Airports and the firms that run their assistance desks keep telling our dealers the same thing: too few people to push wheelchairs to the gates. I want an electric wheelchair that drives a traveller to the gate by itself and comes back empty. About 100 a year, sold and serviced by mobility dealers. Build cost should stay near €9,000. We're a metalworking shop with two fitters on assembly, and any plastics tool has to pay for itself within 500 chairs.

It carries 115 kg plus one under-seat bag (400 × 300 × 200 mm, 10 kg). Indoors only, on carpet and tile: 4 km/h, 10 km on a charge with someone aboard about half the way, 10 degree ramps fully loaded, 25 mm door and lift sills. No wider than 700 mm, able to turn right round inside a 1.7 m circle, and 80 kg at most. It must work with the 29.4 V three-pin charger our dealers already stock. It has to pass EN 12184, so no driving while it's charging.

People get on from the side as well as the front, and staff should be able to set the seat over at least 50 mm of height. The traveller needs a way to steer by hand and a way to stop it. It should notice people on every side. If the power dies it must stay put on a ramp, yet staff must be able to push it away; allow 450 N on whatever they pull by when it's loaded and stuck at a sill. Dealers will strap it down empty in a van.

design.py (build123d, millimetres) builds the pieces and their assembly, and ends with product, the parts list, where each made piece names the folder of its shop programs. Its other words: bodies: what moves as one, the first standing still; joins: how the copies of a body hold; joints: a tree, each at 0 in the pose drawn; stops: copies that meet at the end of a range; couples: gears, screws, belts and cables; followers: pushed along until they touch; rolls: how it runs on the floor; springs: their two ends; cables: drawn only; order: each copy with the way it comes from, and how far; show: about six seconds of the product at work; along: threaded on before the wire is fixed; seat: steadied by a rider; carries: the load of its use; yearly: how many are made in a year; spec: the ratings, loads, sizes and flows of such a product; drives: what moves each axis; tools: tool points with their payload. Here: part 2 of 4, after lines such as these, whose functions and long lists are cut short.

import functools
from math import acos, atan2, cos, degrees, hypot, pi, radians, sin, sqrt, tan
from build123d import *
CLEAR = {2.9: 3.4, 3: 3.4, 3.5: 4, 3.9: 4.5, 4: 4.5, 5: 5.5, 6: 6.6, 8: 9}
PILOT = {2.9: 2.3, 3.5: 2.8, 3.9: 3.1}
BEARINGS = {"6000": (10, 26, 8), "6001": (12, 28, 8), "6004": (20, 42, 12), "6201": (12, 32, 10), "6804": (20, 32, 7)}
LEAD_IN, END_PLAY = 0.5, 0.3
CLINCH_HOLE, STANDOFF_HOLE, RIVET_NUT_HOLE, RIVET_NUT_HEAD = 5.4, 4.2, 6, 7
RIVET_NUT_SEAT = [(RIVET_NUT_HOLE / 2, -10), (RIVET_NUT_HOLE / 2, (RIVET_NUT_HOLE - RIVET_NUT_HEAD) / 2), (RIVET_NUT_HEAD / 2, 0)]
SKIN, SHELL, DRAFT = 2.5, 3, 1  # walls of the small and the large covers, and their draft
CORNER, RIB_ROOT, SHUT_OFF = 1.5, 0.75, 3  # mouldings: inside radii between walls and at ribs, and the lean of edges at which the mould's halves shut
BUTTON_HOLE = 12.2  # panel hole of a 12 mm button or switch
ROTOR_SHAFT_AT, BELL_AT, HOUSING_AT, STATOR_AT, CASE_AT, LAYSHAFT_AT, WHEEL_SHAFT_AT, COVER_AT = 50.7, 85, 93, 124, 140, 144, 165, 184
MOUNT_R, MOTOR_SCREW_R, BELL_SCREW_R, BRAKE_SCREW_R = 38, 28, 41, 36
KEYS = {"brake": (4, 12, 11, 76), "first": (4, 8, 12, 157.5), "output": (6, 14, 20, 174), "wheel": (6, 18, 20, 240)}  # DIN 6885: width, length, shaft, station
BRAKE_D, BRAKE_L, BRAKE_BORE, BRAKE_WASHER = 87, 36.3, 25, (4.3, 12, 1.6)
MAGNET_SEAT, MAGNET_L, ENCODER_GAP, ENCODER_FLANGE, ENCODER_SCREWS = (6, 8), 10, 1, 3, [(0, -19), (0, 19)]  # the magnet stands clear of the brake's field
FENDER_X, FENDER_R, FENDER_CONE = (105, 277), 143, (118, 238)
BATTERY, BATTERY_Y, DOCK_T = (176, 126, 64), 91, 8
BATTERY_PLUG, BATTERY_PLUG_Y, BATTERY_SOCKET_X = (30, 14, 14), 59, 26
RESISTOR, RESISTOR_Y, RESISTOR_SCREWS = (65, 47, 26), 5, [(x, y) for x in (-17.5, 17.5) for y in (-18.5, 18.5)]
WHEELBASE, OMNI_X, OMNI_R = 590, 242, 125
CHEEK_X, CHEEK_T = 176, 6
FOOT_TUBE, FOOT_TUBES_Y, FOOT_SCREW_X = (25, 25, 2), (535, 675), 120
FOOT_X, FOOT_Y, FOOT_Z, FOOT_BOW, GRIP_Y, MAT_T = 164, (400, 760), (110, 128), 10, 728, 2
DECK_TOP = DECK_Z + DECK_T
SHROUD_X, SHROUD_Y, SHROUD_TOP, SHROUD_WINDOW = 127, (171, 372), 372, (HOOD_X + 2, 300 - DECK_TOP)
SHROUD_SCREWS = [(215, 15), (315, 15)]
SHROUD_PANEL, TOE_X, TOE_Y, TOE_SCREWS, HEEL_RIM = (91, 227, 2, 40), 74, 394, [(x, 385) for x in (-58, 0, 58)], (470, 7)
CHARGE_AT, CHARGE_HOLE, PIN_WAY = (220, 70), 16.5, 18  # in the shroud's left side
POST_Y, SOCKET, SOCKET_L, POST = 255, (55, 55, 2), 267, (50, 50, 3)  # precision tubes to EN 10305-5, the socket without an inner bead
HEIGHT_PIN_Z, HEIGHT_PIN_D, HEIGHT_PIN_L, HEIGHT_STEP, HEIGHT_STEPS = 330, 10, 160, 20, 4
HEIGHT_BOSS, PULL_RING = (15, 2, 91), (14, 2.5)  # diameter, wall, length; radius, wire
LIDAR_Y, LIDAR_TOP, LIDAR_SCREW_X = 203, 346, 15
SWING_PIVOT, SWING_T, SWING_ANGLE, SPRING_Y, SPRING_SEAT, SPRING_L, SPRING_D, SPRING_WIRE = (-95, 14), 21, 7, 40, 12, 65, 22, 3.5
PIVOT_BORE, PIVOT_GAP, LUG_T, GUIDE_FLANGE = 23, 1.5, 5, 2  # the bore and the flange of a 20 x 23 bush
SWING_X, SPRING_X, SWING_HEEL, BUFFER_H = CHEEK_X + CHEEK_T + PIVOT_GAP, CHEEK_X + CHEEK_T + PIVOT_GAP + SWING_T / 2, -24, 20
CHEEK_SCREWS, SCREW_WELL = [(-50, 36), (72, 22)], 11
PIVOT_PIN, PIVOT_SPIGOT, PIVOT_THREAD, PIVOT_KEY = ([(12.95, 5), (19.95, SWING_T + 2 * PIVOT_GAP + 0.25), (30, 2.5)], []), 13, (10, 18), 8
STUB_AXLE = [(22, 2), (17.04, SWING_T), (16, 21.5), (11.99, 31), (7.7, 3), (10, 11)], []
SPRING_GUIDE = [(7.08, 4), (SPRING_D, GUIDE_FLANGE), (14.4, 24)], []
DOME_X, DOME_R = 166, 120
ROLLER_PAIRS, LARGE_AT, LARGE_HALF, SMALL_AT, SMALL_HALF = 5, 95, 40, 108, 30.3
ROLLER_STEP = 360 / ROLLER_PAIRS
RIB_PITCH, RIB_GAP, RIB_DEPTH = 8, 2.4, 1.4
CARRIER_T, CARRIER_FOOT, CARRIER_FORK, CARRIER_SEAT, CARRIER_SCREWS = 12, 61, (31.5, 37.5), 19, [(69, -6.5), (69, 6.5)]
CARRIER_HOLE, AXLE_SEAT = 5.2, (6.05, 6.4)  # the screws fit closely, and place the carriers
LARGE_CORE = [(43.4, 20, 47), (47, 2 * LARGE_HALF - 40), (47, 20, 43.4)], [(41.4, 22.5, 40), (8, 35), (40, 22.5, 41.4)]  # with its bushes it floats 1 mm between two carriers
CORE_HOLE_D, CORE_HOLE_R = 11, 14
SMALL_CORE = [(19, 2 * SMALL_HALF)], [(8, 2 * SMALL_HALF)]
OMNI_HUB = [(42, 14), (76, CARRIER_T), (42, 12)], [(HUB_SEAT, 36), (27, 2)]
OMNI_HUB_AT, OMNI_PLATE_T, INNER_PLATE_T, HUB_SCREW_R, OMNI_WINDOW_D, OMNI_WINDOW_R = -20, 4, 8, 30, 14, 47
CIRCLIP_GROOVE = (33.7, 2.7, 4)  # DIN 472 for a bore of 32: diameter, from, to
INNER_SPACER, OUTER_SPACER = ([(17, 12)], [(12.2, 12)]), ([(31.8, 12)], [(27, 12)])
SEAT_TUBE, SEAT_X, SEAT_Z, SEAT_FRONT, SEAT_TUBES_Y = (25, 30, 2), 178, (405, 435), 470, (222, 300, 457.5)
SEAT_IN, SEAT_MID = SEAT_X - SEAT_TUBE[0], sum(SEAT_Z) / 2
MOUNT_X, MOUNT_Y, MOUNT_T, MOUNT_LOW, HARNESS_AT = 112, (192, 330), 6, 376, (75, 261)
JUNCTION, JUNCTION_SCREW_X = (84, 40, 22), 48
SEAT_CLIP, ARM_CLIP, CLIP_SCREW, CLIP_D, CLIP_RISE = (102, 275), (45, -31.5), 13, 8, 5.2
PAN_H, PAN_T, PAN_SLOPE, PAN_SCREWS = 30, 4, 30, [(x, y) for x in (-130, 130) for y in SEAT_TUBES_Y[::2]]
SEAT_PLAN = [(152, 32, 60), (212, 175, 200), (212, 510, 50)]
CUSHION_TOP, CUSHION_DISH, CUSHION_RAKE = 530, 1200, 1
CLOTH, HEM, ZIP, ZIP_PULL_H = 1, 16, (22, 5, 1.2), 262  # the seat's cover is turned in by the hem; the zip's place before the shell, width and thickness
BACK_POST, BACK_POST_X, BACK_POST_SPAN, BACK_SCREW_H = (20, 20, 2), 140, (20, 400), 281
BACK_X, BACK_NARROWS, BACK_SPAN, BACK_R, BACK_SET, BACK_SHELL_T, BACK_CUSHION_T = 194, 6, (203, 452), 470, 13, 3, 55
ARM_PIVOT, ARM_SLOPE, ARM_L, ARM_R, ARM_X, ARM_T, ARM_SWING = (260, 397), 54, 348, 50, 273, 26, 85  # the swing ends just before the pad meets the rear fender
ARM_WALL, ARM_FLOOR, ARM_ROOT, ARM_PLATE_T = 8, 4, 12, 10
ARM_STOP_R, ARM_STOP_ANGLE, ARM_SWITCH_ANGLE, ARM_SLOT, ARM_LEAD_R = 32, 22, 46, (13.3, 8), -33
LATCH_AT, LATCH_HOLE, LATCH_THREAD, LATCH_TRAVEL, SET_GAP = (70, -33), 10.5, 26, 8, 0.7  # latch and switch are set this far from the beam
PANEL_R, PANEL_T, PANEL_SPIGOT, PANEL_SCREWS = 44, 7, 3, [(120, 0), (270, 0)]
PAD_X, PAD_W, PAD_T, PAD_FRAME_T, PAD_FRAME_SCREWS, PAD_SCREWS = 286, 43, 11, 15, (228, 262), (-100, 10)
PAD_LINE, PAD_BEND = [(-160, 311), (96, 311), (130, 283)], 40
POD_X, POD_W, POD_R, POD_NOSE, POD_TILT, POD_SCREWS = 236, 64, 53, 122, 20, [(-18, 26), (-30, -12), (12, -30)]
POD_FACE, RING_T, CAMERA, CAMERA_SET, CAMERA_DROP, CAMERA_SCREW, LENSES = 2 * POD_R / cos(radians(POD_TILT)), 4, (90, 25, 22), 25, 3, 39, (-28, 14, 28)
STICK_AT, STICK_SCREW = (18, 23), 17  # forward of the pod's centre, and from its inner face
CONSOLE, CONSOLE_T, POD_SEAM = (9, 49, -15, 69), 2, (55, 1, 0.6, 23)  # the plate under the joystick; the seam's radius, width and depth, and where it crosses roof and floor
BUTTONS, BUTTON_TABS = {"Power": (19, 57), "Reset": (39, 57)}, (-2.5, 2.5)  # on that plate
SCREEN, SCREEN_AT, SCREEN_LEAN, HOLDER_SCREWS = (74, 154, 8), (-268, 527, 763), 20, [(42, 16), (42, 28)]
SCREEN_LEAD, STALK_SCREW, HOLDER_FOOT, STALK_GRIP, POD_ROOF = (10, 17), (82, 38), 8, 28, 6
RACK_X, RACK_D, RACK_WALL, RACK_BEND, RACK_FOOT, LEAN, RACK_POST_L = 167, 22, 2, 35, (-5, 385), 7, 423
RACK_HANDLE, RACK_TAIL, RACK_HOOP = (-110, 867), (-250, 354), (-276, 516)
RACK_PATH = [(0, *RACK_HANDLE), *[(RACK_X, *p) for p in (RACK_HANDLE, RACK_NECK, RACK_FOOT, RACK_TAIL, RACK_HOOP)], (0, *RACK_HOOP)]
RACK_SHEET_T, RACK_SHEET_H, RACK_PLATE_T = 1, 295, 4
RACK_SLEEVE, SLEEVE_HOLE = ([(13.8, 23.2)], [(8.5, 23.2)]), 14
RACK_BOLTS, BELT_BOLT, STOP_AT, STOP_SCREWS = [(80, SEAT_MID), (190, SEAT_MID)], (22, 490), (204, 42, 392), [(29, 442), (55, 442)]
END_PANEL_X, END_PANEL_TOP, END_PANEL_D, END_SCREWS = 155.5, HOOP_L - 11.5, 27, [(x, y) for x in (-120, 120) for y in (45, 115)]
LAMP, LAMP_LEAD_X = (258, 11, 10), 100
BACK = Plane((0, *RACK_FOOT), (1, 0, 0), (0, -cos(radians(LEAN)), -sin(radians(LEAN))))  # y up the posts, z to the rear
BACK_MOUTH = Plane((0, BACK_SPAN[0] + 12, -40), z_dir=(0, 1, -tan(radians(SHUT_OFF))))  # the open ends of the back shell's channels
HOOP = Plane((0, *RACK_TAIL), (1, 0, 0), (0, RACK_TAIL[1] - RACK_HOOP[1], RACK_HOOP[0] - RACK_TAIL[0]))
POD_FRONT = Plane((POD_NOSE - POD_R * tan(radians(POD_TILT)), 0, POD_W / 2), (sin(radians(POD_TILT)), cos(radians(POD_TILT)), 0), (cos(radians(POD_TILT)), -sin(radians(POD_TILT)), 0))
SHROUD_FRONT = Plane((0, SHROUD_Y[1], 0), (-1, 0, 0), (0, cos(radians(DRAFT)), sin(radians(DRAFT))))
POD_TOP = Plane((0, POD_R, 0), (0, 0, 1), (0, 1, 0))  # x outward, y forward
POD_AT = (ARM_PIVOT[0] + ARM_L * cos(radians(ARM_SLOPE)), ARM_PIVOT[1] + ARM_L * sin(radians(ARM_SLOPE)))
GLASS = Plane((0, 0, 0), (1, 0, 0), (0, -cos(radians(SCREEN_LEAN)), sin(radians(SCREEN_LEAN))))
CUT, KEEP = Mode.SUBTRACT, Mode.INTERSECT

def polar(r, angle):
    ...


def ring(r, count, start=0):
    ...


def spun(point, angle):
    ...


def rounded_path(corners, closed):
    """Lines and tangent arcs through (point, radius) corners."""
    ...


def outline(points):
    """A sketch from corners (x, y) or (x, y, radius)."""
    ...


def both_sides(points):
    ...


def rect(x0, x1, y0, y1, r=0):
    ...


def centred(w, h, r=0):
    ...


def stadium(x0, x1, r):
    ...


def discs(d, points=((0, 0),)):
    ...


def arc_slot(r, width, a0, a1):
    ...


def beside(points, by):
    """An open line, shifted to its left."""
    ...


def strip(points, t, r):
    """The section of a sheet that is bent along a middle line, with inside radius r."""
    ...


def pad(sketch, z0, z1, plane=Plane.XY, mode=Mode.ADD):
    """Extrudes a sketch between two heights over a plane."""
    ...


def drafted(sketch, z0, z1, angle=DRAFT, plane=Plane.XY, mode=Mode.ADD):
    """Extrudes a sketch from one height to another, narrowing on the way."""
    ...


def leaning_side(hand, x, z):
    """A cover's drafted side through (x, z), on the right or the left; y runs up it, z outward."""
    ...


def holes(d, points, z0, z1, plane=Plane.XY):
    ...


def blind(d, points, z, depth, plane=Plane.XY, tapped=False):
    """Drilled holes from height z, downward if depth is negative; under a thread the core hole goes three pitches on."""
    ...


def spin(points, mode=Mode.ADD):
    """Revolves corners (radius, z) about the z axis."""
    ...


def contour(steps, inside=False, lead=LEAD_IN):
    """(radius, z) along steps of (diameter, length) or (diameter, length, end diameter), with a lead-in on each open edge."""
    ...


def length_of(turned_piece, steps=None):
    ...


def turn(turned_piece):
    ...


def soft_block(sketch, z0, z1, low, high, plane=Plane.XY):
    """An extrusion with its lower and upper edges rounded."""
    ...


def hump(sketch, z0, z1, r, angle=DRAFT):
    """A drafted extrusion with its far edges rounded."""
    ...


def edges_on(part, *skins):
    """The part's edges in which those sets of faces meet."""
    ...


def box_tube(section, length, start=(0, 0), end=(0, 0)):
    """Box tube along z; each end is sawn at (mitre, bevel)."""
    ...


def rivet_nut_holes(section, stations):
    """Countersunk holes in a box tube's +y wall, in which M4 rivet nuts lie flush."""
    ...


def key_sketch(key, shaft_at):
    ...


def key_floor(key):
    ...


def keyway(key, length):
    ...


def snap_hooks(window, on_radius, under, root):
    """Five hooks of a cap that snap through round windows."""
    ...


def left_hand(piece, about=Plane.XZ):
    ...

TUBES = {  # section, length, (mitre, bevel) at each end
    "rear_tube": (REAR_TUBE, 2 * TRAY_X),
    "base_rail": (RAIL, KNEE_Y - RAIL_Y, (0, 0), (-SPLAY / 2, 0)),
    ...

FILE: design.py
def make_cheek():
    low, high, y = SWING_HEEL - BUFFER_H - 2 * LUG_T, SPRING_SEAT + SPRING_L + 2 * GUIDE_FLANGE + 2 * LUG_T, SPRING_Y
    with BuildPart() as cheek:  # carries the swing arm, and the lugs for spring and droop stop
        pad(outline([(-145, -43, 4), (y - 30, -43, 6), (y - 19, low, 4), (y + 19, low, 4), (y + 30, -43, 6), (104, -43, 6), (104, -8, 12), (y + 19, high - 22, 20), (y + 19, high, 5),
                     (y - 19, high, 5), (-8, 52, 30), (-62, 48, 30), (-110, 30, 12), (-112, 1, 3), (-145, 1, 2)]), 0, CHEEK_T)
        pad(rect(-14, 14, -14, 26, 14), 0, CHEEK_T, mode=CUT)  # the stub axle's head moves here
        holes(PIVOT_SPIGOT, [SWING_PIVOT], 0, CHEEK_T)
        holes(4, CHEEK_SCREWS, 0, CHEEK_T)
    return cheek.part


def make_spring_lug():
    root = CHEEK_X + CHEEK_T - SPRING_X
    with BuildPart() as lug:
        pad(outline([(root, -15), (13, -15, 8), (13, 15, 8), (root, 15)]), 0, LUG_T)
        holes(7, [(0, 0)], 0, LUG_T)
    return lug.part


def make_swing_arm():
    (py, pz), nose = SWING_PIVOT, SPRING_Y + 13
    with BuildPart() as arm:
        pad(outline([(py - 16, pz + 20, 17), (-5, 20, 30), (SPRING_Y - 18, SPRING_SEAT, 12), (nose, SPRING_SEAT, 2), (nose, SWING_HEEL, 3), (-10, SWING_HEEL, 30), (py - 19, pz - 15, 17)]), 0, SWING_T)
        holes(PIVOT_BORE, [SWING_PIVOT], 0, SWING_T)
        holes(17, [(0, 0)], 0, SWING_T)
        blind(7, [(SPRING_Y, SWING_T / 2)], -SPRING_SEAT, 6, Plane.XZ)
    return arm.part


def make_pivot_pin():
    with BuildPart() as pin:
        turn(PIVOT_PIN)
        blind(PIVOT_THREAD[0], [(0, 0)], 0, PIVOT_THREAD[1], tapped=True)
        pad(outline(ring(PIVOT_KEY / sqrt(3), 6)), PIVOT_THREAD[1] + 3, length_of(PIVOT_PIN), mode=CUT)  # a hex key holds it while its screw is tightened
    return pin.part


def make_stub_axle():
    with BuildPart() as axle:  # M10 at its end
        turn(STUB_AXLE)
    return axle.part


def make_spring_guide():
    with BuildPart() as guide:  # the spring holds its flange down; two meet as the bump stop
        turn(SPRING_GUIDE)
    return guide.part


def make_suspension_spring():
    with BuildPart() as spring:
        pad(discs(SPRING_D), 0, SPRING_L)
        holes(SPRING_D - 2 * SPRING_WIRE, [(0, 0)], 0, SPRING_L)
    return spring.part


def dome_line(wall):
    """The front fender's section: a dome over the suspension, and a brim over the rollers."""
    face = DOME_X - OMNI_X
    line = [(0, face), (DOME_R - 1, face), (DOME_R, -41), (FENDER_R - 2, -39), (FENDER_R + 0.5, 0), (FENDER_R + 1, 26)]
    return [(*p, r and abs(r - wall)) for p, r in zip(beside(line, wall), (0, 20, -2, 15, 100, 0))]


def dome_openings():
    """What the front fender leaves open; the edges lean"""
    with BuildPart() as openings:
        drafted(rect(-200, 200, -160, 7), 40, -90, SHUT_OFF)
        drafted(outline([(0, 0), polar(220, -5), polar(220, 42)]), 40, -34, SHUT_OFF)  # the rollers stand free in front
        pad(outline([(-20, -22), (38, 8, 20), (48, 40), (-20, 40)]), -190, 0, Plane.YZ)
    return openings.part


@functools.cache
def make_right_front_fender():
    face, cheek = DOME_X - OMNI_X, CHEEK_X - OMNI_X
    with BuildPart() as fender:
        spin(dome_line(0) + dome_line(SKIN)[::-1])
        add(dome_openings(), mode=CUT)
        drafted(discs(SCREW_WELL + 2 * SKIN, CHEEK_SCREWS), face + 1, cheek)
        drafted(discs(SCREW_WELL, CHEEK_SCREWS), face, cheek - SKIN, mode=CUT)
        fillet([e for e in fender.edges().filter_by_position(Axis.Z, face + 1, cheek - 1) if e.is_closed], CORNER)  # the wells' roots and floors
        holes(CLEAR[4], CHEEK_SCREWS, face, cheek)
    return fender.part


def make_left_front_fender():
    return left_hand(make_right_front_fender())


def foot_plan(inset, front, bow=FOOT_BOW):
    """The front edge follows the turning circle for so many degrees each way."""
    tip, side = (front - inset) / cos(radians(bow)), FOOT_X - inset
    nose = [(0, tip, front - inset)] if bow else []
    return outline(both_sides([(92 - inset / 2, FOOT_Y[0] + inset, 30), (side, FOOT_Y[0] + 99 + inset / 3, 40), (side, tip - side * tan(radians(bow)), 28 - inset), *nose]))


def make_footplate():
    (z0, z1), screws = FOOT_Z, [(s * FOOT_SCREW_X, y) for s in (-1, 1) for y in FOOT_TUBES_Y]
    with BuildPart() as pockets:  # between the ribs underneath
        drafted(foot_plan(SHELL, FOOT_Y[1]), z0, z1 - SHELL)
        drafted([rect(x - 1.1, x + 1.1, *FOOT_Y) for x in range(-120, 121, 30)] + [rect(-FOOT_X, FOOT_X, y - 1.1, y + 1.1) for y in (465, 605, *FOOT_TUBES_Y)], z1, z0, 0.6, mode=CUT)
        drafted(discs(8, screws) + [Pos(0, GRIP_Y) * stadium(-75, 75, 12.3 + SHELL)], z1, z0, mode=CUT)
    with BuildPart() as heel:  # a rim behind the heels
        drafted(foot_plan(3.5, FOOT_Y[1]), z1, z1 + HEEL_RIM[1])
        drafted(foot_plan(5.5, FOOT_Y[1]), z1 + HEEL_RIM[1], z1, mode=CUT)
        split(bisect_by=Plane((0, HEEL_RIM[0], z1), z_dir=(0, 1, 3)), keep=Keep.BOTTOM)
    with BuildPart() as plate:
        drafted(foot_plan(0, FOOT_Y[1]), z0, z1)
        drafted(Pos(0, GRIP_Y) * stadium(-75, 75, 12.3), z1, z0, mode=CUT)  # carrying grip
        fillet(plate.faces().sort_by(Axis.Z)[-1].edges(), 3)
        add(heel.part)
        add([pocket.fillet(CORNER, pocket.edges().group_by(Axis.Z)[-1]) for pocket in pockets.solids()], mode=CUT)
        drafted(discs(PILOT[3.9] + 0.1, screws), z0, z1 - SHELL, 0.6, mode=CUT)
    return plate.part


def make_foot_mat():
    dots = [(20 * column + 10 * (row % 2), 520 + 17 * row) for row in range(11) for column in range(-7, 8 - row % 2)]
    with BuildPart() as mat:
        pad(foot_plan(8, GRIP_Y - 12, 0), 0, MAT_T)
        holes(7, dots, 0, MAT_T)
    return mat.part


def shroud_body(wall):
    plan, (x, top, proud, slope) = outline(both_sides([(SHROUD_X - wall, SHROUD_Y[0] + wall, 20 - wall), (SHROUD_X - wall, SHROUD_Y[1] - wall, 34 - wall)])), SHROUD_PANEL
    inset, box = wall * tan(radians(slope / 2)), hump(plan, 0, SHROUD_TOP - DECK_TOP - wall, 13 - wall)
    foot = outline(both_sides([(x - inset, -30, 10), (x - inset - top * tan(radians(DRAFT)), top - inset, 19 - inset)]))
    panel = SHROUD_FRONT.location * hump(foot, -0.5 - wall, proud - wall, CORNER + SHELL - wall, 90 - slope)
    with BuildPart() as body:
        add(box)
        add(panel)  # the raised front panel
        split(bisect_by=Plane.XY)
        fillet([e for e in edges_on(body, panel.faces(), box.faces()) if e.center().Z > 1], CORNER + wall)
    return body.part


def shroud_window():
    """The lidar looks out here, over the battery hood; the sides lean"""
    x, high = SHROUD_WINDOW
    return outline(both_sides([(x - z * tan(radians(SHUT_OFF)), z, r) for z, r in ((-10, 0), (high, 14))]))


def make_shroud():
    high = SHROUD_TOP - DECK_TOP
    with BuildPart() as shroud:
        add(shroud_body(0))
        drafted(rect(-TOE_X, TOE_X, SHROUD_Y[1] - 10, TOE_Y, 8), 0, SHELL)
        fillet(shroud.edges().filter_by(Axis.X).filter_by_position(Axis.Z, SHELL - 0.1, SHELL + 0.1).sort_by(Axis.Y)[0], CORNER)  # the toe's root
        add(shroud_body(SHELL), mode=CUT)
        pad(shroud_window(), -SHROUD_Y[0] - 12, 0, Plane.XZ, CUT)
        holes(CLEAR[4], TOE_SCREWS, 0, SHELL)
        holes(CHARGE_HOLE, [(-CHARGE_AT[0], CHARGE_AT[1])], -SHELL - 1, 1, leaning_side(-1, SHROUD_X, 0))
        holes(PIN_WAY, [(POST_Y, HEIGHT_PIN_Z - DECK_TOP)], -SHROUD_X, 0, Plane.YZ)
        pad(rect(-56, 92, POST_Y - 32, POST_Y + 32, 8), high - 5, high, mode=CUT)
        for s in (-1, 1):
            holes(CLEAR[4], [(s * y, z) for y, z in SHROUD_SCREWS], -SHELL - 1, 1, leaning_side(s, SHROUD_X, 0))
    return shroud.part


# ---------------------------------------------------------------- omni wheels
def carrier_seat(side):
    """The face of a carrier that the next large roller's axle enters; z runs into the carrier."""
    a = side * ROLLER_STEP / 2
    return Plane((*spun((LARGE_AT, -side * CARRIER_SEAT), a), CARRIER_T / 2), (0, 0, 1), (*polar(1, a - side * 90), 0))


def make_roller_carrier():
    inner, outer = CARRIER_FORK
    seat = [spun((LARGE_AT + along, -CARRIER_SEAT, 1.5), ROLLER_STEP / 2) for along in (-12, 6.5)]
    half = [(CARRIER_FOOT, 13.5, 2), (73, 13.5, 3), (80.5, 7.6, 2.5), (85.6, 8.6, 2.5), (85.6, 14, 6), *seat, (102, outer, 4), (SMALL_AT + 5.5, outer, 2.5), (SMALL_AT + 5.5, inner, 0.5), (93.4, inner, 1), (90.2, 12, 60)]
    with BuildPart() as carrier:  # a fork for one small roller, with a seat for a large one on each side
        pad(outline(half + [(p[0], -p[1], p[2]) for p in half[::-1]]), 0, CARRIER_T)
        holes(CARRIER_HOLE, CARRIER_SCREWS, 0, CARRIER_T)
        holes(5.98, [(SMALL_AT, CARRIER_T / 2)], -outer, outer, Plane.XZ)
        for side in (-1, 1):
            blind(AXLE_SEAT[0], [(0, 0)], 0, AXLE_SEAT[1], carrier_seat(side))
            with Locations(carrier_seat(side).offset(LEAD_IN / 2)):
                Cone(AXLE_SEAT[0] / 2 + LEAD_IN, AXLE_SEAT[0] / 2, LEAD_IN, mode=CUT)
    return carrier.part


def tread(axis_at, half, core):
    """A ribbed barrel whose outline is an arc of the wheel's circle."""
    on_arc = lambda z, under=0: Vector(sqrt(OMNI_R ** 2 - z * z) - axis_at - under, 0, z + half)
    count = int((half - 7) / RIB_PITCH + 0.5)
    gaps = [(k + 0.5) * RIB_PITCH for k in range(-count, count)]
    ends = [-half, *[z + s * RIB_GAP / 2 for z in gaps for s in (-1, 1)], half]
    edges = [Edge.make_three_point_arc(on_arc(a), on_arc((a + b) / 2), on_arc(b)) for a, b in zip(ends[::2], ends[1::2])]
    lines = [[on_arc(z - RIB_GAP / 2), on_arc(z - 0.6, RIB_DEPTH), on_arc(z + 0.6, RIB_DEPTH), on_arc(z + RIB_GAP / 2)] for z in gaps]
    lines.append([on_arc(-half), *[Vector(r, 0, z) for r, z in contour(core[0])], on_arc(half)])
    edges += [Edge.make_line(a, b) for line in lines for a, b in zip(line, line[1:])]
    revolve(Face(Wire.combine(edges)[0]), Axis.Z)


def make_large_roller_tread():
    with BuildPart() as roller:
        tread(LARGE_AT, LARGE_HALF, LARGE_CORE)
    return roller.part


def make_small_roller_tread():
    with BuildPart() as roller:
        tread(SMALL_AT, SMALL_HALF, SMALL_CORE)
    return roller.part


def make_large_roller_core():
    with BuildPart() as core:  # the small rollers' ends run in its hollows
        turn(LARGE_CORE)
        holes(CORE_HOLE_D, ring(CORE_HOLE_R, 6), 0, length_of(LARGE_CORE))
    return core.part


def make_small_roller_core():
    with BuildPart() as core:
        turn(SMALL_CORE)
    return core.part


def make_omni_hub():
    with BuildPart() as hub:  # seat of two 6201 bearings
        turn(OMNI_HUB)
        holes(CIRCLIP_GROOVE[0], [(0, 0)], *CIRCLIP_GROOVE[1:])
        holes(CLEAR[5], ring(HUB_SCREW_R, ROLLER_PAIRS), 0, length_of(OMNI_HUB))
    return hub.part


def make_inner_spacer():
    with BuildPart() as spacer:
        turn(INNER_SPACER)
    return spacer.part


def make_outer_spacer():
    with BuildPart() as spacer:
        turn(OUTER_SPACER)
    return spacer.part


OMNI_SCREWS = [spun(p, k * ROLLER_STEP) for k in range(ROLLER_PAIRS) for p in CARRIER_SCREWS]


def star(corner, flat, waist):
    """Five corners under the small rollers, and hollow sides under the large ones."""
    return outline([spun(p, k * ROLLER_STEP) for k in range(ROLLER_PAIRS) for p in ((corner, -flat, 3), (corner, flat, 3), (*polar(waist, ROLLER_STEP / 2), 100))])


def omni_plate(t, screw_hole):
    pad(star(76, 11.5, 62.5), 0, t)
    holes(OMNI_HUB[0][0][0] + 0.3, [(0, 0)], 0, t)
    holes(screw_hole, OMNI_SCREWS + ring(HUB_SCREW_R, ROLLER_PAIRS), 0, t)
    holes(OMNI_WINDOW_D, ring(OMNI_WINDOW_R, ROLLER_PAIRS), 0, t)


def make_outer_omni_plate():
    with BuildPart() as plate:
        omni_plate(OMNI_PLATE_T, CLEAR[5])
    return plate.part


def make_inner_omni_plate():
    with BuildPart() as plate:  # tapped M5
        omni_plate(INNER_PLATE_T, 5)
    return plate.part


def make_omni_cap():
    low = CARRIER_T / 2 + OMNI_PLATE_T
    with BuildPart() as cap:
        spin([(0, 35), (26, 35, 110), (58, 24), (59, 21), (90, 17), (90, low), (56, low), (56, 21.8), (25.5, 32.4, 108), (0, 32.4)])
        pad(star(80, 10, 64), low, 40, mode=KEEP)
        snap_hooks(OMNI_WINDOW_D, OMNI_WINDOW_R, CARRIER_T / 2, 24.5)
        holes(9.4, OMNI_SCREWS, low, 30)
    return cap.part


# ---------------------------------------------------------------- seat
def make_seat_post():
    with BuildPart() as post:
        box_tube(*TUBES["seat_post"])
        holes(HEIGHT_PIN_D + 0.8, [(0, HEIGHT_PIN_Z - DECK_TOP - k * HEIGHT_STEP) for k in range(HEIGHT_STEPS)], -POST[0], POST[0], Plane.YZ)
    return post.part


def make_seat_mount():
    (y0, y1), top = MOUNT_Y, SEAT_Z[0]
    with BuildPart() as mount:
        pad(strip([(y0, MOUNT_LOW), (y0, top - MOUNT_T / 2), (y1, top - MOUNT_T / 2), (y1, MOUNT_LOW)], MOUNT_T, MOUNT_T), -MOUNT_X, MOUNT_X, Plane.YZ)
        holes(20.2, [HARNESS_AT], top - MOUNT_T, top)  # panel hole of a 20 mm connector
        holes(4, both_sides([(JUNCTION_SCREW_X, HARNESS_AT[1]), (SEAT_CLIP[0], SEAT_CLIP[1] - CLIP_SCREW)]), top - MOUNT_T, top)
    return mount.part


def make_seat_rail():
    with BuildPart() as rail:
        box_tube(*TUBES["seat_rail"])
        holes(CLEAR[8], [(0, SEAT_FRONT - y) for y, _ in RACK_BOLTS], 0, 20, Plane.YZ)
        holes(SLEEVE_HOLE, [(0, SEAT_FRONT - y) for y, _ in RACK_BOLTS], -20, 0, Plane.YZ)  # for the sleeves
    return rail.part


def make_seat_tube():
    with BuildPart() as tube:
        box_tube(*TUBES["seat_tube"])
        rivet_nut_holes(SEAT_TUBE, [SEAT_IN + x for x, _ in PAN_SCREWS[::2]])
    return tube.part


def make_pan_tube():
    with BuildPart() as tube:
        box_tube(*TUBES["pan_tube"])
        holes(5, [(0, SEAT_IN)], 0, 20, Plane.XZ)  # vent
    return tube.part


def make_back_tube():
    with BuildPart() as tube:
        box_tube(*TUBES["back_tube"])
        holes(5, [(0, SEAT_IN)], 0, 20, Plane.XZ)  # vent
    return tube.part


def make_back_post():
    with BuildPart() as post:
        box_tube(*TUBES["back_post"])
        rivet_nut_holes(BACK_POST, [h - BACK_POST_SPAN[0] for h in (BACK_SCREW_H, BACK_POST_SPAN[1] - 15)])
    return post.part


def make_arm_stub():
    with BuildPart() as stub:
        box_tube(*TUBES["arm_stub"])
    return stub.part


def seat_plan(inset=0):
    corners = both_sides(SEAT_PLAN)
    line = beside([p[:2] for p in corners[-1:] + corners + corners[:1]], inset)[1:-1]
    return outline([(*p, corner[2] - inset) for p, corner in zip(line, corners)])


def pan_body(wall, top=PAN_H, floor=None):
    """The pan's outside, or with wall its inside."""
    inset = (PAN_H - top) * tan(radians(PAN_SLOPE)) + wall / cos(radians(PAN_SLOPE))
    return hump(seat_plan(inset), top, floor or wall, 10 - wall, PAN_SLOPE)


def make_seat_pan():
    with BuildPart() as pan:
        add(pan_body(0))
        add(pan_body(PAN_T, PAN_H + 1), mode=CUT)
        holes(CLEAR[4], PAN_SCREWS, 0, PAN_T)
        holes(8, [(0, HARNESS_AT[1])], 0, PAN_T)  # the seat switch's lead
    return pan.part


@functools.cache
def seat_body(inset):
    """The covered cushion, or with inset the foam under its cloth."""
    dish = Plane((0, POST_Y, CUSHION_TOP - SEAT_Z[1] + CUSHION_DISH), (1, 0, 0), (0, *polar(1, CUSHION_RAKE)))
    with BuildPart() as body:
        drafted(seat_plan(inset), PAN_H + inset, 160, 2)
        pad(discs(2 * (CUSHION_DISH + inset)), -300, 300, dish, CUT)
        fillet([e for e in body.edges() if e.bounding_box().min.Z > PAN_H + 20], 30 - inset)
        add(pan_body(PAN_T + inset, PAN_H + inset, PAN_T))
    return body.part


def make_seat_cushion():
    with BuildPart() as cushion:
        add(seat_body(CLOTH))
        for x, y in PAN_SCREWS:  # room for the screw heads
            with Locations((x, y, PAN_T + 2)):
                Cone(8, 7, 4, mode=CUT)
    return cushion.part


def make_seat_cover():
    with BuildPart() as cover:  # coated stretch cloth; its hem is tucked into the pan
        add(seat_body(0))
        split(bisect_by=Plane.XY.offset(PAN_H - HEM))
        add(seat_body(CLOTH), mode=CUT)
    return cover.part


def back_outline(inset=0):
    low, high = BACK_SPAN
    return outline(both_sides([(BACK_X - inset, low + inset, 55 - inset), (BACK_X - BACK_NARROWS - inset, high - inset, 75 - inset)]))


def back_curve(forward, mode):
    """The backrest is curved about an upright axis: keeps or cuts what lies before a face, so far in front of the shell's back."""
    pad(discs(2 * (BACK_R - forward), [(0, -BACK_SET - BACK_R)]), -600, 0, Plane.XZ, mode)


def back_humps(wall):
    """The raised field, and the channels over the posts, whose lower ends lean and are open."""
    low, high = BACK_SPAN
    with BuildPart() as channels:
        for x in (-BACK_POST_X, BACK_POST_X):
            add(hump(rect(x + wall - 14.6, x + 14.6 - wall, low, BACK_POST_SPAN[1] + 14 - wall, 6.5 - wall), -60, RACK_D / 2 - wall, CORNER + BACK_SHELL_T - wall))
        split(bisect_by=BACK_MOUTH)
    return [hump(rect(wall - 96, 96 - wall, low + 12 + wall, high - 45 - wall, 9 - wall), -40, 4 - BACK_SET - wall, CORNER if wall else 2.4), *channels.solids()]


def back_shell_body(wall):
    """All that lies before the shell's back, or with wall before its front."""
    humps = back_humps(wall)
    with BuildPart() as body:
        drafted(back_outline(2 - wall), -90, 0)
        back_curve(wall, KEEP)
        curved = body.faces().sort_by(Axis.Z)[-1:]
        add(humps)
        fillet(edges_on(body, curved, Compound(humps).faces().filter_by(BACK_MOUTH, reverse=True)), CORNER)
    return body.part


def make_back_shell():
    with BuildPart() as shell:
        add(back_shell_body(0))
        add(back_shell_body(BACK_SHELL_T), mode=CUT)
        holes(CLEAR[4], both_sides([(BACK_POST_X, h) for h in (BACK_SCREW_H, BACK_POST_SPAN[1] - 15)]), 0, RACK_D)
    return shell.part


def back_sides(inset, mode=Mode.ADD):
    extrude(Pos(0, 0, -10) * back_outline(inset - 2), amount=-130, taper=2, mode=mode)


@functools.cache
def back_body(inset):
    """The covered cushion, or with inset the foam under its cloth."""
    with BuildPart() as body:
        back_sides(inset)
        back_curve(BACK_SHELL_T + BACK_CUSHION_T - inset, CUT)
        fillet([e for e in body.edges() if e.bounding_box().max.Z < -40], 28 - inset)
        back_curve(BACK_SHELL_T + inset, KEEP)
    return body.part


def make_back_cushion():
    with BuildPart() as cushion:
        add(back_body(CLOTH))
    return cushion.part


def make_back_cover():
    with BuildPart() as cover:  # coated stretch cloth; it wraps round the foam, and its edges lie against the shell
        add(back_body(0))
        split(bisect_by=Plane.XY.offset(-BACK_SET - BACK_SHELL_T - 1.5 * CLOTH), keep=Keep.BOTTOM)
        add(back_body(CLOTH), mode=CUT)
    return cover.part

def make_stop_box():
    deep, ears = STOP_AT[0] - SEAT_X - RACK_PLATE_T, [(s * 13, STOP_SCREWS[0][1] - STOP_AT[2]) for s in (-1, 1)]
    with BuildPart() as box:  # the button hangs from its floor, in a 16.2 panel hole
        add(soft_block(rect(-23, 23, 0, 43, 4), -deep, 18, 0, 3, Plane.YZ))
        pad(rect(-20.5, 20.5, 3, 38, 2), -deep, 15.5, Plane.YZ, CUT)
        pad(rect(-19, 19, 41, 57, 2), -deep, 6 - deep, Plane.YZ)
        holes(CLEAR[4], ears, -deep, 0, Plane.YZ)
        holes(16.2, [(0, 0)], 0, 3)
    return box.part


# ---------------------------------------------------------------- arms
ARM_STOP_AT, ARM_SWITCH_AT = polar(ARM_STOP_R, ARM_STOP_ANGLE), polar(ARM_STOP_R, ARM_SWITCH_ANGLE)


def arm_slot(hand=1):
    """The stop screw's head runs here; it comes before the arm switch once the arm is raised by ten degrees."""
    return arc_slot(ARM_STOP_R, ARM_SLOT[0], *sorted((hand * (ARM_STOP_ANGLE - ARM_SWING), hand * ARM_STOP_ANGLE)))


def make_arm_plate():
    with BuildPart() as plate:
        pad(outline([(-55, 4, 4), (-21, 2, 6), (-13, -17, 12), (16, -17, 14), (36, 12, 20), (82, 22, 14), (86, 53, 14), (-12, 46, 30), (-55, 42, 4)]), 0, ARM_PLATE_T)
        holes(PIVOT_SPIGOT, [(0, 0)], 0, ARM_PLATE_T)
        holes(16, [spun(LATCH_AT, ARM_SLOPE)], 0, ARM_PLATE_T)  # M16 x 1.5
        holes(8, [spun(p, ARM_SLOPE) for p in (ARM_STOP_AT, ARM_SWITCH_AT)], 0, ARM_PLATE_T)  # M8, and M8 x 1 for the switch
        holes(6, [(SEAT_TUBES_Y[0] - ARM_PIVOT[0], SEAT_MID - ARM_PIVOT[1])], 0, ARM_PLATE_T)  # vents the stub
    return plate.part


def arm_pockets():
    """The beam's hollow and its deeper part, round the bosses of the pivot and the panel's screws."""
    r, bosses = ARM_R - ARM_WALL, discs(12, PANEL_SCREWS)
    rooms = ((stadium(0, ARM_L, r), bosses + discs(36)), (outline([(90, -r, 10), (ARM_L + r, -r, r), (ARM_L + r, r, r), (90, r, 10)]), bosses))
    return [Face(room.outer_wire(), [boss.outer_wire() for boss in islands]) for room, islands in rooms]


@functools.cache
def make_right_arm_beam():
    inner = ARM_R - ARM_WALL
    with BuildPart() as beam:
        add(soft_block(stadium(0, ARM_L, ARM_R), 0, ARM_T, 6, 0))
        chamfer(beam.edges().group_by(Axis.Z)[-1], LEAD_IN)
        for pocket, floor in zip(arm_pockets(), (ARM_ROOT, ARM_FLOOR)):
            pad(pocket, floor, ARM_T, mode=CUT)
        holes(40, [(0, 0)], SWING_T, ARM_T)
        holes(PIVOT_BORE, [(0, 0)], 0, ARM_T)
        pad(arm_slot(), 0, ARM_SLOT[1], mode=CUT)
        holes(LATCH_HOLE, [LATCH_AT], 0, ARM_T)
        holes(14, [(ARM_LEAD_R, 0), (ARM_L, 0)], 0, ARM_T)  # cable ways
        with Locations((ARM_LEAD_R, 0, 0.75)):
            Cone(8.5, 7, 1.5, mode=CUT)
        blind(4, [(ARM_CLIP[0], ARM_CLIP[1] + CLIP_SCREW)], ARM_ROOT, -7, tapped=True)
        holes(6.5, PANEL_SCREWS, ARM_T - PANEL_SPIGOT, ARM_T)
        holes(CLEAR[2.9], PANEL_SCREWS, 0, ARM_T)
        holes(6.5, PANEL_SCREWS, 0, 6)
        holes(CLEAR[3.9], [(ARM_L + x, y) for x, y in POD_SCREWS], 0, ARM_T)
        holes(5, [(x, PAD_X - ARM_X) for x in PAD_FRAME_SCREWS], -ARM_R, -inner, Plane.XZ)
    return beam.part


def make_left_arm_beam():
    return left_hand(make_right_arm_beam())


def arm_panel_body(wall):
    sections = ((0, PANEL_R - wall), (3 - 0.6 * wall, PANEL_R - 0.05 - wall), (PANEL_T - wall, PANEL_R - 9 - 0.2 * wall))
    return Solid.make_loft([Pos(0, 0, z) * stadium(0, ARM_L, r).outer_wire() for z, r in sections], True)


def make_arm_panel():
    with BuildPart() as panel:
        add(arm_panel_body(0))
        add(arm_panel_body(SKIN), mode=CUT)
        drafted(discs(6, PANEL_SCREWS), PANEL_T - 1, -PANEL_SPIGOT)
        holes(PILOT[2.9], PANEL_SCREWS, -PANEL_SPIGOT, PANEL_T - 1.5)
    return panel.part


def make_pad_frame():
    under, on_arm = PAD_LINE[0][1] - PAD_T / 2, lambda along, off=0, r=0: spun((along, ARM_R + off, r), ARM_SLOPE)
    top = beside(PAD_LINE, -PAD_T / 2)
    with BuildPart() as frame:
        pad(outline([(-135, under), (*top[1], PAD_BEND), top[2], on_arm(292), on_arm(188, 0, 2), on_arm(190, 16, 12), (-66, under - 12, 14), (-135, under - 12, 8)]), 0, PAD_FRAME_T)
        pad(outline([(-46, under - 12, 4), (88, under - 12, 30), on_arm(284, 10, 5), on_arm(205, 10, 9)]), 0, PAD_FRAME_T, mode=CUT)
        holes(CLEAR[5], [(x, PAD_FRAME_T / 2) for x in PAD_FRAME_SCREWS], -ARM_R - 11, -ARM_R, Plane((0, 0, 0), polar(1, ARM_SLOPE), polar(1, ARM_SLOPE - 90)))
        holes(CLEAR[3.5], [(x, PAD_FRAME_T / 2) for x in PAD_SCREWS], -under, 13 - under, Plane.XZ)
    return frame.part


def arm_pad_body(wall):
    (tail, _), _, (nose, low) = PAD_LINE
    plan = outline([(tail + wall, wall - PAD_W / 2, 17 - wall), (nose - 4 - wall, wall - PAD_W / 2, 8 - wall), (nose - 4 - wall, PAD_W / 2 - wall, 8 - wall), (tail + wall, PAD_W / 2 - wall, 17 - wall)])
    with BuildPart() as body:
        pad(strip(beside(PAD_LINE, -wall / 2), PAD_T - wall, PAD_BEND), -PAD_W, PAD_W)
        drafted(plan, 10 - low, -low - 40, plane=Plane.XZ, mode=KEEP)
        tops = [f for f in body.faces() if f.normal_at().Y > 0.5]
        fillet([e for e in body.edges() if sum(e in f.edges() for f in tops) == 1], max(3.5 - wall, CORNER))
    return body.part


def make_arm_pad():
    top, screws, inside = PAD_LINE[0][1] + PAD_T / 2, [(x, 0) for x in PAD_SCREWS], arm_pad_body(SHELL)
    with BuildPart() as ribs:  # two ribs stand on the frame
        drafted([Pos(0, z) * centred(400, 2.2) for z in (-6.6, 6.6)] + discs(7.5, screws), -top, 45 - top, 0.6, Plane.XZ)
    with BuildPart() as arm_pad:
        add(arm_pad_body(0))
        add(inside - ribs.part, mode=CUT)
        fillet(edges_on(arm_pad, ribs.faces(), [f for f in inside.faces() if f.normal_at().Y > -0.5]), RIB_ROOT)
        holes(PILOT[3.5], screws, SHELL - top, PAD_T - top, Plane.XZ)
    return arm_pad.part


def pod_body(wall):
    r = POD_R - wall
    with BuildPart() as body:
        add(soft_block(stadium(0, 200, r), wall, POD_W - wall, 9 - wall, 9 - wall))
        split(bisect_by=POD_FRONT.offset(wall), keep=Keep.BOTTOM)
    return body.part


@functools.cache
def pod(top_screws, top_screw):
    """The camera pod round the top of the right beam; x forward, y up, z outward."""
    beam, bosses, (r, wide, deep, crossing) = ARM_X - POD_X, [spun(p, ARM_SLOPE) for p in POD_SCREWS], POD_SEAM
    with BuildPart() as room:
        add(pod_body(SKIN))
        pad(centred(150, 14), -CAMERA_SET - 9, -CAMERA_SET, POD_FRONT, CUT)  # the camera's bar
        pad(discs(10, bosses), 0, beam, mode=CUT)
        pad(discs(9, top_screws), -11, 0, POD_TOP, CUT)
        pad(rect(0, POD_W, -POD_R, 88), -POD_ROOF, 0, POD_TOP, CUT)
    with BuildPart() as seam:  # between the drum and the camera's housing
        pad(discs(2 * (r + wide)), 0, POD_W)
        pad(rect(0, crossing + wide, -r, r), 0, POD_W)  # it runs square through roof and floor
        holes(2 * r, [(0, 0)], 0, POD_W)
        split(bisect_by=Plane.YZ.offset(crossing))
        add(pod_body(deep), mode=CUT)
    with BuildPart() as shell:
        add(pod_body(0))
        add(seam.part, mode=CUT)
        spin([(0, -4), (31, -4), (32, -2.5), (34, -2.5), (35, -4), (42, -4, 3), (44, 1), (0, 1)])  # the round boss on the inner side
        add(room.part, mode=CUT)
        pad([stadium(-200, 0, ARM_R + 0.3), rect(-200, -2, 0, POD_R + 1)], beam, POD_W, Plane.XY.rotated((0, 0, ARM_SLOPE)), CUT)
        holes(PILOT[3.9], bosses, beam - 14, beam)
        holes(PILOT[2.9], [(s * CAMERA_SCREW - CAMERA_DROP, 0) for s in (-1, 1)], -CAMERA_SET - 9, -CAMERA_SET, POD_FRONT)
        holes(PILOT[top_screw], top_screws, -11, 0, POD_TOP)
    return shell.part


STICK_SCREWS = tuple((STICK_AT[1], STICK_AT[0] + s * STICK_SCREW) for s in (-1, 1))


def make_right_pod():
    with BuildPart() as shell:
        add(pod(STICK_SCREWS, 2.9))
        add(soft_block(rect(*CONSOLE, 8), -2.4, CONSOLE_T, 0, 1, POD_TOP))
        holes(22.6, [STICK_AT[::-1]], -POD_ROOF, CONSOLE_T, POD_TOP)
        holes(PILOT[2.9], STICK_SCREWS, -POD_ROOF, CONSOLE_T, POD_TOP)
        holes(BUTTON_HOLE, BUTTONS.values(), -POD_ROOF, CONSOLE_T, POD_TOP)
    return shell.part


def make_left_pod():
    with BuildPart() as shell:
        add(pod(tuple(p[::-1] for p in HOLDER_SCREWS + [STALK_SCREW]), 3.9))
        holes(9, [(-SCREEN_AT[0] - POD_X - SCREEN_LEAD[0], SCREEN_AT[1] + SCREEN_LEAD[1] - POD_AT[0])], -POD_ROOF, 0, POD_TOP)  # the screen's lead
    return left_hand(shell.part)


def make_light_ring():
    with BuildPart() as light:
        add(soft_block(centred(POD_FACE, POD_W, 9), 0, RING_T, 0, 2))
        pad(centred(POD_FACE - 16, POD_W - 18, 4), 0, RING_T, mode=CUT)
        pad(centred(POD_FACE - 11.6, POD_W - 11.6, 5.2), RING_T - 2, RING_T, mode=CUT)
    return light.part


def make_camera_window():
    with BuildPart() as window:
        pad(centred(POD_FACE - 12, POD_W - 12, 5), 0, 2)
        pad([Pos(x - CAMERA_DROP, 0) * centred(11, 18, 4) for x in LENSES], 0, 2, mode=CUT)
    return window.part


def make_screen_holder():
    (w, h, t), foot = SCREEN, POD_AT[1] + POD_R - SCREEN_AT[2]
    *screws, in_stalk = [(-SCREEN_AT[0] - POD_X - out, POD_AT[0] + forward - SCREEN_AT[1]) for forward, out in HOLDER_SCREWS + [STALK_SCREW]]
    with BuildPart() as head:
        add(soft_block(rect(-w / 2 - 3, w / 2 + 3, -3, h + 3, 10), -24, 0, 7, 1))
        add(soft_block(rect(-27, 27, h - 30, h + 3, 6), -35, -12, 3, 0))  # the speaker's hood
        add(soft_block(rect(-16, 16, 2, 52, 5), -30, -12, 3, 0))  # the spine over the stalk
    with BuildPart() as holder:
        add(GLASS.location * head.part)
        pad(rect(-19, 19, 4, 27, 6), foot, 6)  # stalk
        pad(rect(-22, 22, -27, 30, 6), foot, foot + HOLDER_FOOT)
        pad(rect(-w / 2 - 0.2, w / 2 + 0.2, -0.2, h + 0.2, 7.2), -t, 5, GLASS, CUT)
        pad(rect(6 - w / 2, w / 2 - 6, 6, h - 6, 5), -21.5, 0, GLASS, CUT)
        pad(rect(-17, 17, h - 24, h + 4), -30, -16, GLASS, CUT)  # the speaker's slot
        holes(9, [SCREEN_LEAD], foot, 8)
        holes(CLEAR[3.9], screws + [in_stalk], foot, foot + STALK_GRIP)
        holes(8, [in_stalk], foot + STALK_GRIP, 8)  # this screw lies behind the screen
    return holder.part


# ---------------------------------------------------------------- rack
@functools.cache
def make_right_rack_tube():
    path = rounded_path([(Vector(p), RACK_BEND if p[0] else 0) for p in RACK_PATH], False)
    with BuildPart() as tube:  # the loop is bent in two halves and welded
        with BuildSketch(Plane(RACK_PATH[0], z_dir=(1, 0, 0))):
            Circle(RACK_D / 2)
            Circle(RACK_D / 2 - RACK_WALL, mode=CUT)
        sweep(path=path)
    return tube.part


def make_left_rack_tube():
    return left_hand(make_right_rack_tube(), Plane.YZ)


def make_rack_sheet():
    ends = [tuple(plane.from_local_coords((0, h)))[1:] for plane, h in ((BACK, RACK_SHEET_H), (HOOP, END_PANEL_TOP))]
    line = beside([ends[0], RACK_FOOT, RACK_TAIL, ends[1]], -(RACK_D + RACK_SHEET_T) / 2)
    with BuildPart() as sheet:  # back, shelf and tail board in one
        pad(strip(line, RACK_SHEET_T, 2), -RACK_X, RACK_X, Plane.YZ)
        for s in (-1, 1):  # clear of the tube's bends
            for before, corner, after in zip(line, line[1:], line[2:]):
                notch = [tuple(Vector(corner) + (Vector(p) - Vector(corner)).normalized() * 28)[:2] for p in (before, after)]
                pad(strip([notch[0], corner, notch[1]], 6, 0), s * (RACK_X - 12), s * RACK_X, Plane.YZ, CUT)
            pad(outline([(s * (RACK_X - 32), END_PANEL_TOP), (s * RACK_X, END_PANEL_TOP), (s * RACK_X, END_PANEL_TOP - 24)]), -20, 0, HOOP, CUT)
        holes(CLEAR[4], both_sides([(BACK_POST_X, BACK_SCREW_H)]), 0, 20, BACK)
        holes(CLEAR[3.9], END_SCREWS, -20, 0, HOOP)
    return sheet.part


def make_rack_plate():
    nose, post = RACK_BOLTS[1][0] + 13, lambda h, back: tuple(BACK.from_local_coords((0, h, back)))[1:]
    with BuildPart() as plate:  # joins the rack to the seat rail, and anchors belt and stop button
        pad(outline([(*post(22, 4), 4), (nose, SEAT_Z[0], 6), (nose, SEAT_Z[1] - 1, 6), (140, SEAT_Z[1] - 1, 30), (70, SEAT_Z[1] + 9, 12), (42, 508, 12), (*post(124, 4), 4)]), 0, RACK_PLATE_T)
        holes(CLEAR[8], RACK_BOLTS + [BELT_BOLT], 0, RACK_PLATE_T)
        holes(4, STOP_SCREWS, 0, RACK_PLATE_T)
    return plate.part


def make_rack_sleeve():
    with BuildPart() as sleeve:  # the rack's bolts clamp through it, not across the hollow rail
        turn(RACK_SLEEVE)
    return sleeve.part


def end_panel_body(wall):
    x, face = END_PANEL_X - wall, END_PANEL_D - RACK_D / 2 - wall
    with BuildPart() as body:
        add(soft_block(rect(-x, x, -80, END_PANEL_TOP - wall, RACK_BEND - RACK_D / 2 - wall), -RACK_D / 2, face, 0, 8 - wall))
        pad(outline([(wall - 8, -20), (wall - 8, face + 0.5, 24 - wall), (200, face + 0.5), (200, -20)]), -200, 200, Plane.YZ, KEEP)  # it rolls under the shelf
    return body.part


def make_end_panel():
    back, face = -RACK_D / 2, END_PANEL_D - RACK_D / 2
    with BuildPart() as room:
        add(end_panel_body(SKIN))
        pad(discs(10, END_SCREWS), back, face, mode=CUT)
        pad(rect(-LAMP[0] / 2 - 3, LAMP[0] / 2 + 3, END_PANEL_TOP - LAMP[1] - 3, END_PANEL_TOP), face - LAMP[2] - 6, face, mode=CUT)
    with BuildPart() as panel:
        add(end_panel_body(0))
        add(room.part, mode=CUT)
        pad(rect(-LAMP[0] / 2 - 0.2, LAMP[0] / 2 + 0.2, END_PANEL_TOP - LAMP[1], END_PANEL_TOP), face - LAMP[2] - 3, face, mode=CUT)  # the lamp's bed
        holes(PILOT[3.9], END_SCREWS, back, back + 15)
        holes(5, [(LAMP_LEAD_X, END_PANEL_TOP - LAMP[1] / 2 - 1)], -5, face)
        pad(Pos(LAMP_LEAD_X, -7) * centred(8, 12), back, back + 5, mode=CUT)
    return panel.part


def make_lamp_lens():
    with BuildPart() as lens:
        pad(centred(*LAMP[:2], 1), 0, LAMP[2])
    return lens.part


# ---------------------------------------------------------------- bought parts
def make_screw(name):
    kind, size = name.split()
    d, length = map(float, size.lstrip("M").split("x"))
    with BuildPart() as screw:
        if kind == "ISO4762":
            head, high = {3: 5.5, 4: 7, 5: 8.5, 6: 10, 8: 13}[d], d
            crown = [(head / 2, 0.9 * d), (0.45 * head, d)]
        else:
            head, high = {2.9: (5.5, 2.4), 3.5: (6.6, 2.9), 3.9: (7.4, 3.2), 3: (5.7, 1.65), 4: (7.6, 2.2), 5: (9.5, 2.75), 6: (10.5, 3.3), 8: (14, 4.4), 10: (17.5, 5.5)}[d]
            crown = [(head / 2, 0.2 * high), (0.38 * head, 0.7 * high), (0.25 * head, high)]
        tip = [(0.1 * d, -length), (d / 2, 0.8 * d - length)] if kind == "TAPPING" else [(0.4 * d, -length), (d / 2, 0.1 * d - length)]
        spin([(0, -length), *tip, (d / 2, 0), (head / 2, 0), *crown, (0, high)])
        pad([centred(0.7 * d, 0.7), centred(0.7, 0.7 * d)] if kind == "TAPPING" else outline(ring((0.46 if kind == "ISO4762" else 0.35) * d, 6)), 0.45 * high, high, mode=CUT)
    return screw.part


def make_locknut(d):
    flats, body, high = {8: (13, 6.8, 9.2), 10: (16, 8.4, 11.4), 12: (18, 10.8, 14.4)}[d]
    with BuildPart() as nut:
        pad(outline(ring(flats / sqrt(3), 6)), 0, body)
        pad(discs(0.9 * flats), body, high)
        holes(d, [(0, 0)], 0, high)
    return nut.part


def make_ring(bore, outside, width):
    with BuildPart() as plain:
        pad(discs(outside), 0, width)
        if bore:
            holes(bore, [(0, 0)], 0, width)
    return plain.part


def make_bearing_ring(number, outer):
    bore, outside, width = BEARINGS[number]
    race = bore + 0.32 * (outside - bore)
    return make_ring(race + 0.1, outside, width) if outer else make_ring(bore, race, width)


def make_bush(bore, outside, flange, length):
    wall = (outside - round(bore)) / 2
    with BuildPart() as bush:
        spin([(bore / 2, wall), (flange / 2, wall), (flange / 2, 0), (outside / 2, 0), (outside / 2, wall - length), (bore / 2, wall - length)])
    return bush.part


def make_thin_nut(d, flats, high, z=0):
    with BuildPart() as nut:
        pad(outline(ring(flats / sqrt(3), 6)), z, z + high)
        holes(d, [(0, 0)], z, z + high)
    return nut.part


def make_clinch_nut():
    with BuildPart() as nut:
        spin([(2, -0.9), (CLINCH_HOLE / 2, -0.9), (CLINCH_HOLE / 2, 0), (3.95, 0), (3.95, 2), (2, 2)])
    return nut.part


def make_rivet_nut():
    with BuildPart() as nut:  # drawn before its neck folds behind the wall
        spin([(2, -10), *RIVET_NUT_SEAT, (2.35, 0), (2.35, -5.5), (2, -5.5)])
    return nut.part


def make_cable_clip():
    with BuildPart() as clip:
        pad([*discs(2 * CLIP_RISE, [(0, CLIP_RISE)]), rect(0, CLIP_SCREW + 5, 0, 2.4)], -5, 5, Plane.XZ)
        holes(CLIP_D, [(0, CLIP_RISE)], -5, 5, Plane.XZ)
        holes(4.4, [(CLIP_SCREW, 0)], 0, 2.4)
    return clip.part


def make_buffer():
    with BuildPart() as buffer:
        pad(discs(20), 0, BUFFER_H)
        holes(6, [(0, 0)], 0, 6)
        holes(6, [(0, 0)], BUFFER_H - 6, BUFFER_H)
    return buffer.part


def make_panel_button():
    with BuildPart() as body:
        spin([(0, -18), (5, -18), (5, -12), (6, -12), (6, 0), (7, 0), (7, 1.5, 0.6), (4.5, 1.5), (4.5, -2.5), (0, -2.5)])
        pad([Pos(x, 0) * centred(0.5, 2) for x in BUTTON_TABS], -23, -18)
    return body.part


def make_freewheel_switch():
    with BuildPart() as body:
        pad(centred(22, 14, 1.5), -8, 0)
        pad(discs(12), 0, 17)
        holes(6.1, [(0, 0)], 6, 17)
    return body.part


def make_charge_socket():
    with BuildPart() as socket:
        spin([(0, -12), (8, -12), (8, 0), (9.5, 0), (9.5, 2), (7.5, 2), (7.5, 5), (6.3, 5), (6.3, -4), (0, -4)])
        pad(discs(2.5, ring(3.5, 3, 90)), -4, 2)
    return socket.part


def make_braking_resistor():
    long, wide, high = RESISTOR
    with BuildPart() as resistor:
        pad(outline(both_sides([(wide / 2, 0), (wide / 2, 4), (13, 4), (13, high, 5)])), -long / 2, long / 2, Plane.YZ)
        pad([Pos(y, high) * centred(2, 5) for y in (-6, -2, 2, 6)], -long / 2, long / 2, Plane.YZ, CUT)
        pad(discs(4, [(0, high / 2)]), -long / 2 - 10, long / 2 + 10, Plane.YZ)  # terminals
        holes(CLEAR[4], RESISTOR_SCREWS, 0, 4)
    return resistor.part


def make_thumb_screw():
    with BuildPart() as screw:
        spin([(0, -8), (1.6, -8), (2, -7.6), (2, 0), (4, 0), (4, 6, 1), (8, 6), (8, 9.5), (0, 9.5)])
        pad(discs(1, ring(8, 24)), 6, 9.5, mode=CUT)
    return screw.part


def make_dowel(d, length):
    return make_round_part(contour([(d, length)], lead=1))


def make_height_pin():
    r, (ring_r, wire) = HEIGHT_PIN_D / 2, PULL_RING
    with BuildPart() as pin:  # a pull on its ring, which hangs flat on the shroud, frees its two balls; they are drawn in
        spin([(0, -HEIGHT_PIN_L), (r - 1.5, -HEIGHT_PIN_L), (r, 1.5 - HEIGHT_PIN_L), (r, 0), (7, 0), (7, 4.5), (3, 4.5), (3, 10, 0.6), (0, 10)])
        with Locations((0, ring_r, 7)):
            Torus(ring_r, wire / 2)
    return pin.part


def make_circlip():
    with BuildPart() as clip:
        add(make_ring(28, CIRCLIP_GROOVE[0], 1.2))
        pad(rect(0, 20, -3, 3), 0, 2, mode=CUT)
    return clip.part


def make_key(key):
    with BuildPart() as bar:
        pad(key_sketch(key, KEYS[key][3]), key_floor(key), key_floor(key) + KEYS[key][0], Plane.YZ)
    return bar.part


def make_stator():
    with BuildPart() as stator:  # 70 x 18 stack, end windings and the Hall sensors' board
        spin([(25.5, 0), (26.8, 0), (26.8, -5, 1.5), (32.5, -5, 1.5), (32.5, 0), (35, 0), (35, 18), (32.5, 18), (32.5, 23, 1.5), (26.8, 23, 1.5), (26.8, 18), (25.5, 18)])
        for z0, z1 in ((-5, -1), (19, 23)):
            pad([Rot(0, 0, 20 * k + 10) * rect(26, 34, -0.5, 0.5) for k in range(18)], z0, z1, mode=CUT)
        pad(arc_slot(29.5, 5, -40, 40), 23, 24.2)
    return stator.part


def make_rotor():
    with BuildPart() as rotor:
        spin([(20, -2), (24.9, -2), (24.9, 20), (20, 20)])
        pad([Rot(0, 0, 18 * k) * rect(22.5, 26, -0.25, 0.25) for k in range(20)], -2, 20, mode=CUT)
    return rotor.part


def make_brake_body():
    screws = ring(BRAKE_SCREW_R, 3)
    with BuildPart() as body:  # armature plate, coil body and three spacer sleeves
        spin([(BRAKE_BORE / 2, 6.2), (BRAKE_D / 2 - 0.5, 6.2), (BRAKE_D / 2 - 0.5, 11.2), (BRAKE_D / 2, 11.2), (BRAKE_D / 2, BRAKE_L, 1), (BRAKE_BORE / 2, BRAKE_L)])
        pad(discs(8, screws), 0, 7)
        holes(4.3, screws, 0, BRAKE_L)
        holes(3, ENCODER_SCREWS, BRAKE_L - 7, BRAKE_L)
    return body.part


def make_brake_disc():
    with BuildPart() as disc:
        spin([(5.5, 0.1), (31, 0.1), (31, 6.1), (12, 6.1), (12, 18), (5.5, 18)])
        keyway("brake", 18)
    return disc.part


def make_encoder():
    spigot, chip = BRAKE_BORE / 2 - 0.03, BELL_AT - BRAKE_L - ROTOR_SHAFT_AT + MAGNET_L + ENCODER_GAP
    with BuildPart() as encoder:  # its spigot centres it in the brake's bore
        spin([(0, chip), (7, chip), (7, -3), (spigot - LEAD_IN, -3), (spigot, LEAD_IN - 3), (spigot, 0), (23, 0), (23, ENCODER_FLANGE), (14, ENCODER_FLANGE), (14, 17, 2), (0, 17)])
        holes(CLEAR[3], ENCODER_SCREWS, 0, ENCODER_FLANGE)
    return encoder.part


def make_encoder_magnet():
    stem, depth = MAGNET_SEAT[0] / 2 - 0.02, MAGNET_SEAT[1] - 1
    return make_round_part([(stem - LEAD_IN, -depth), (stem, LEAD_IN - depth), (stem, 0), (4.5, 0), (4.5, MAGNET_L)])


def make_flanged_unit(size, screws, screw=4, fins=0):
    """A cased unit on a mounting flange; its sockets aren't drawn"""
    w, deep, high = size
    with BuildPart() as unit:
        add(soft_block(centred(w, deep, 3), 0, high, 0, 1.5))
        pad(centred(2 * screws[0][0] * (1 if screws[0][0] > 0 else -1) + 10, deep, 3), 0, 3)
        holes(CLEAR[screw], screws, 0, 3)
        if fins:
            pad([Pos(8 * (k - (fins - 1) / 2), deep / 2) * centred(4.5, 20) for k in range(fins)], 8, high, mode=CUT)
    return unit.part


def make_battery():
    w, deep, high = BATTERY
    with BuildPart() as pack:
        add(soft_block(centred(w, deep, 8), 0, high, 1, 6))
        pad([Pos(s * w / 2, 0) * centred(3, 34) for s in (-1, 1)], 30, 40, mode=CUT)  # the dock's latches catch here
        pad(centred(100, 60, 10), high - 26, high, mode=CUT)
        pad(centred(100, 16), high - 7, high)  # carrying handle
        pad(Pos(0, BATTERY_PLUG_Y - BATTERY_Y) * centred(*BATTERY_PLUG[:2], 3), -BATTERY_PLUG[2], 0)  # off centre, so that it goes in one way only
    return pack.part


def make_lidar():
    with BuildPart() as lidar:
        pad(centred(44, 44, 4), -40, 0)
        spin([(0, -40), (21, -40), (19, -72, 4), (0, -72)])
        holes(3, both_sides([(LIDAR_SCREW_X, 0)]), -8, 0)
    return lidar.part


def make_battery_socket():
    w, deep, long = BATTERY_PLUG
    with BuildPart() as socket:
        pad(centred(2 * BATTERY_SOCKET_X + 12, deep + 8, 4), 0, 3)
        pad(centred(w + 6, deep + 6, 3), -14, 0)
        pad(centred(w + 0.6, deep + 0.6, 3), DOCK_T - long - 0.5, 3, mode=CUT)
        pad([Pos(x, 0) * centred(8, 8) for x in (-8, 8)], DOCK_T - long - 0.5, DOCK_T - long)  # sprung contacts
        holes(CLEAR[4], both_sides([(BATTERY_SOCKET_X, 0)]), 0, 3)
    return socket.part


def make_round_part(points):
    with BuildPart() as part:
        spin([(0, points[0][1]), *points, (0, points[-1][1])])
    return part.part


SEAT_SOCKET = [(10, -11), (10, 0), (12, 0), (12, 2.5)]
SEAT_PLUG = [(11.75, 2.5), (11.75, 18, 1), (10.5, 18), (10.5, 36), (6, 47.5)]
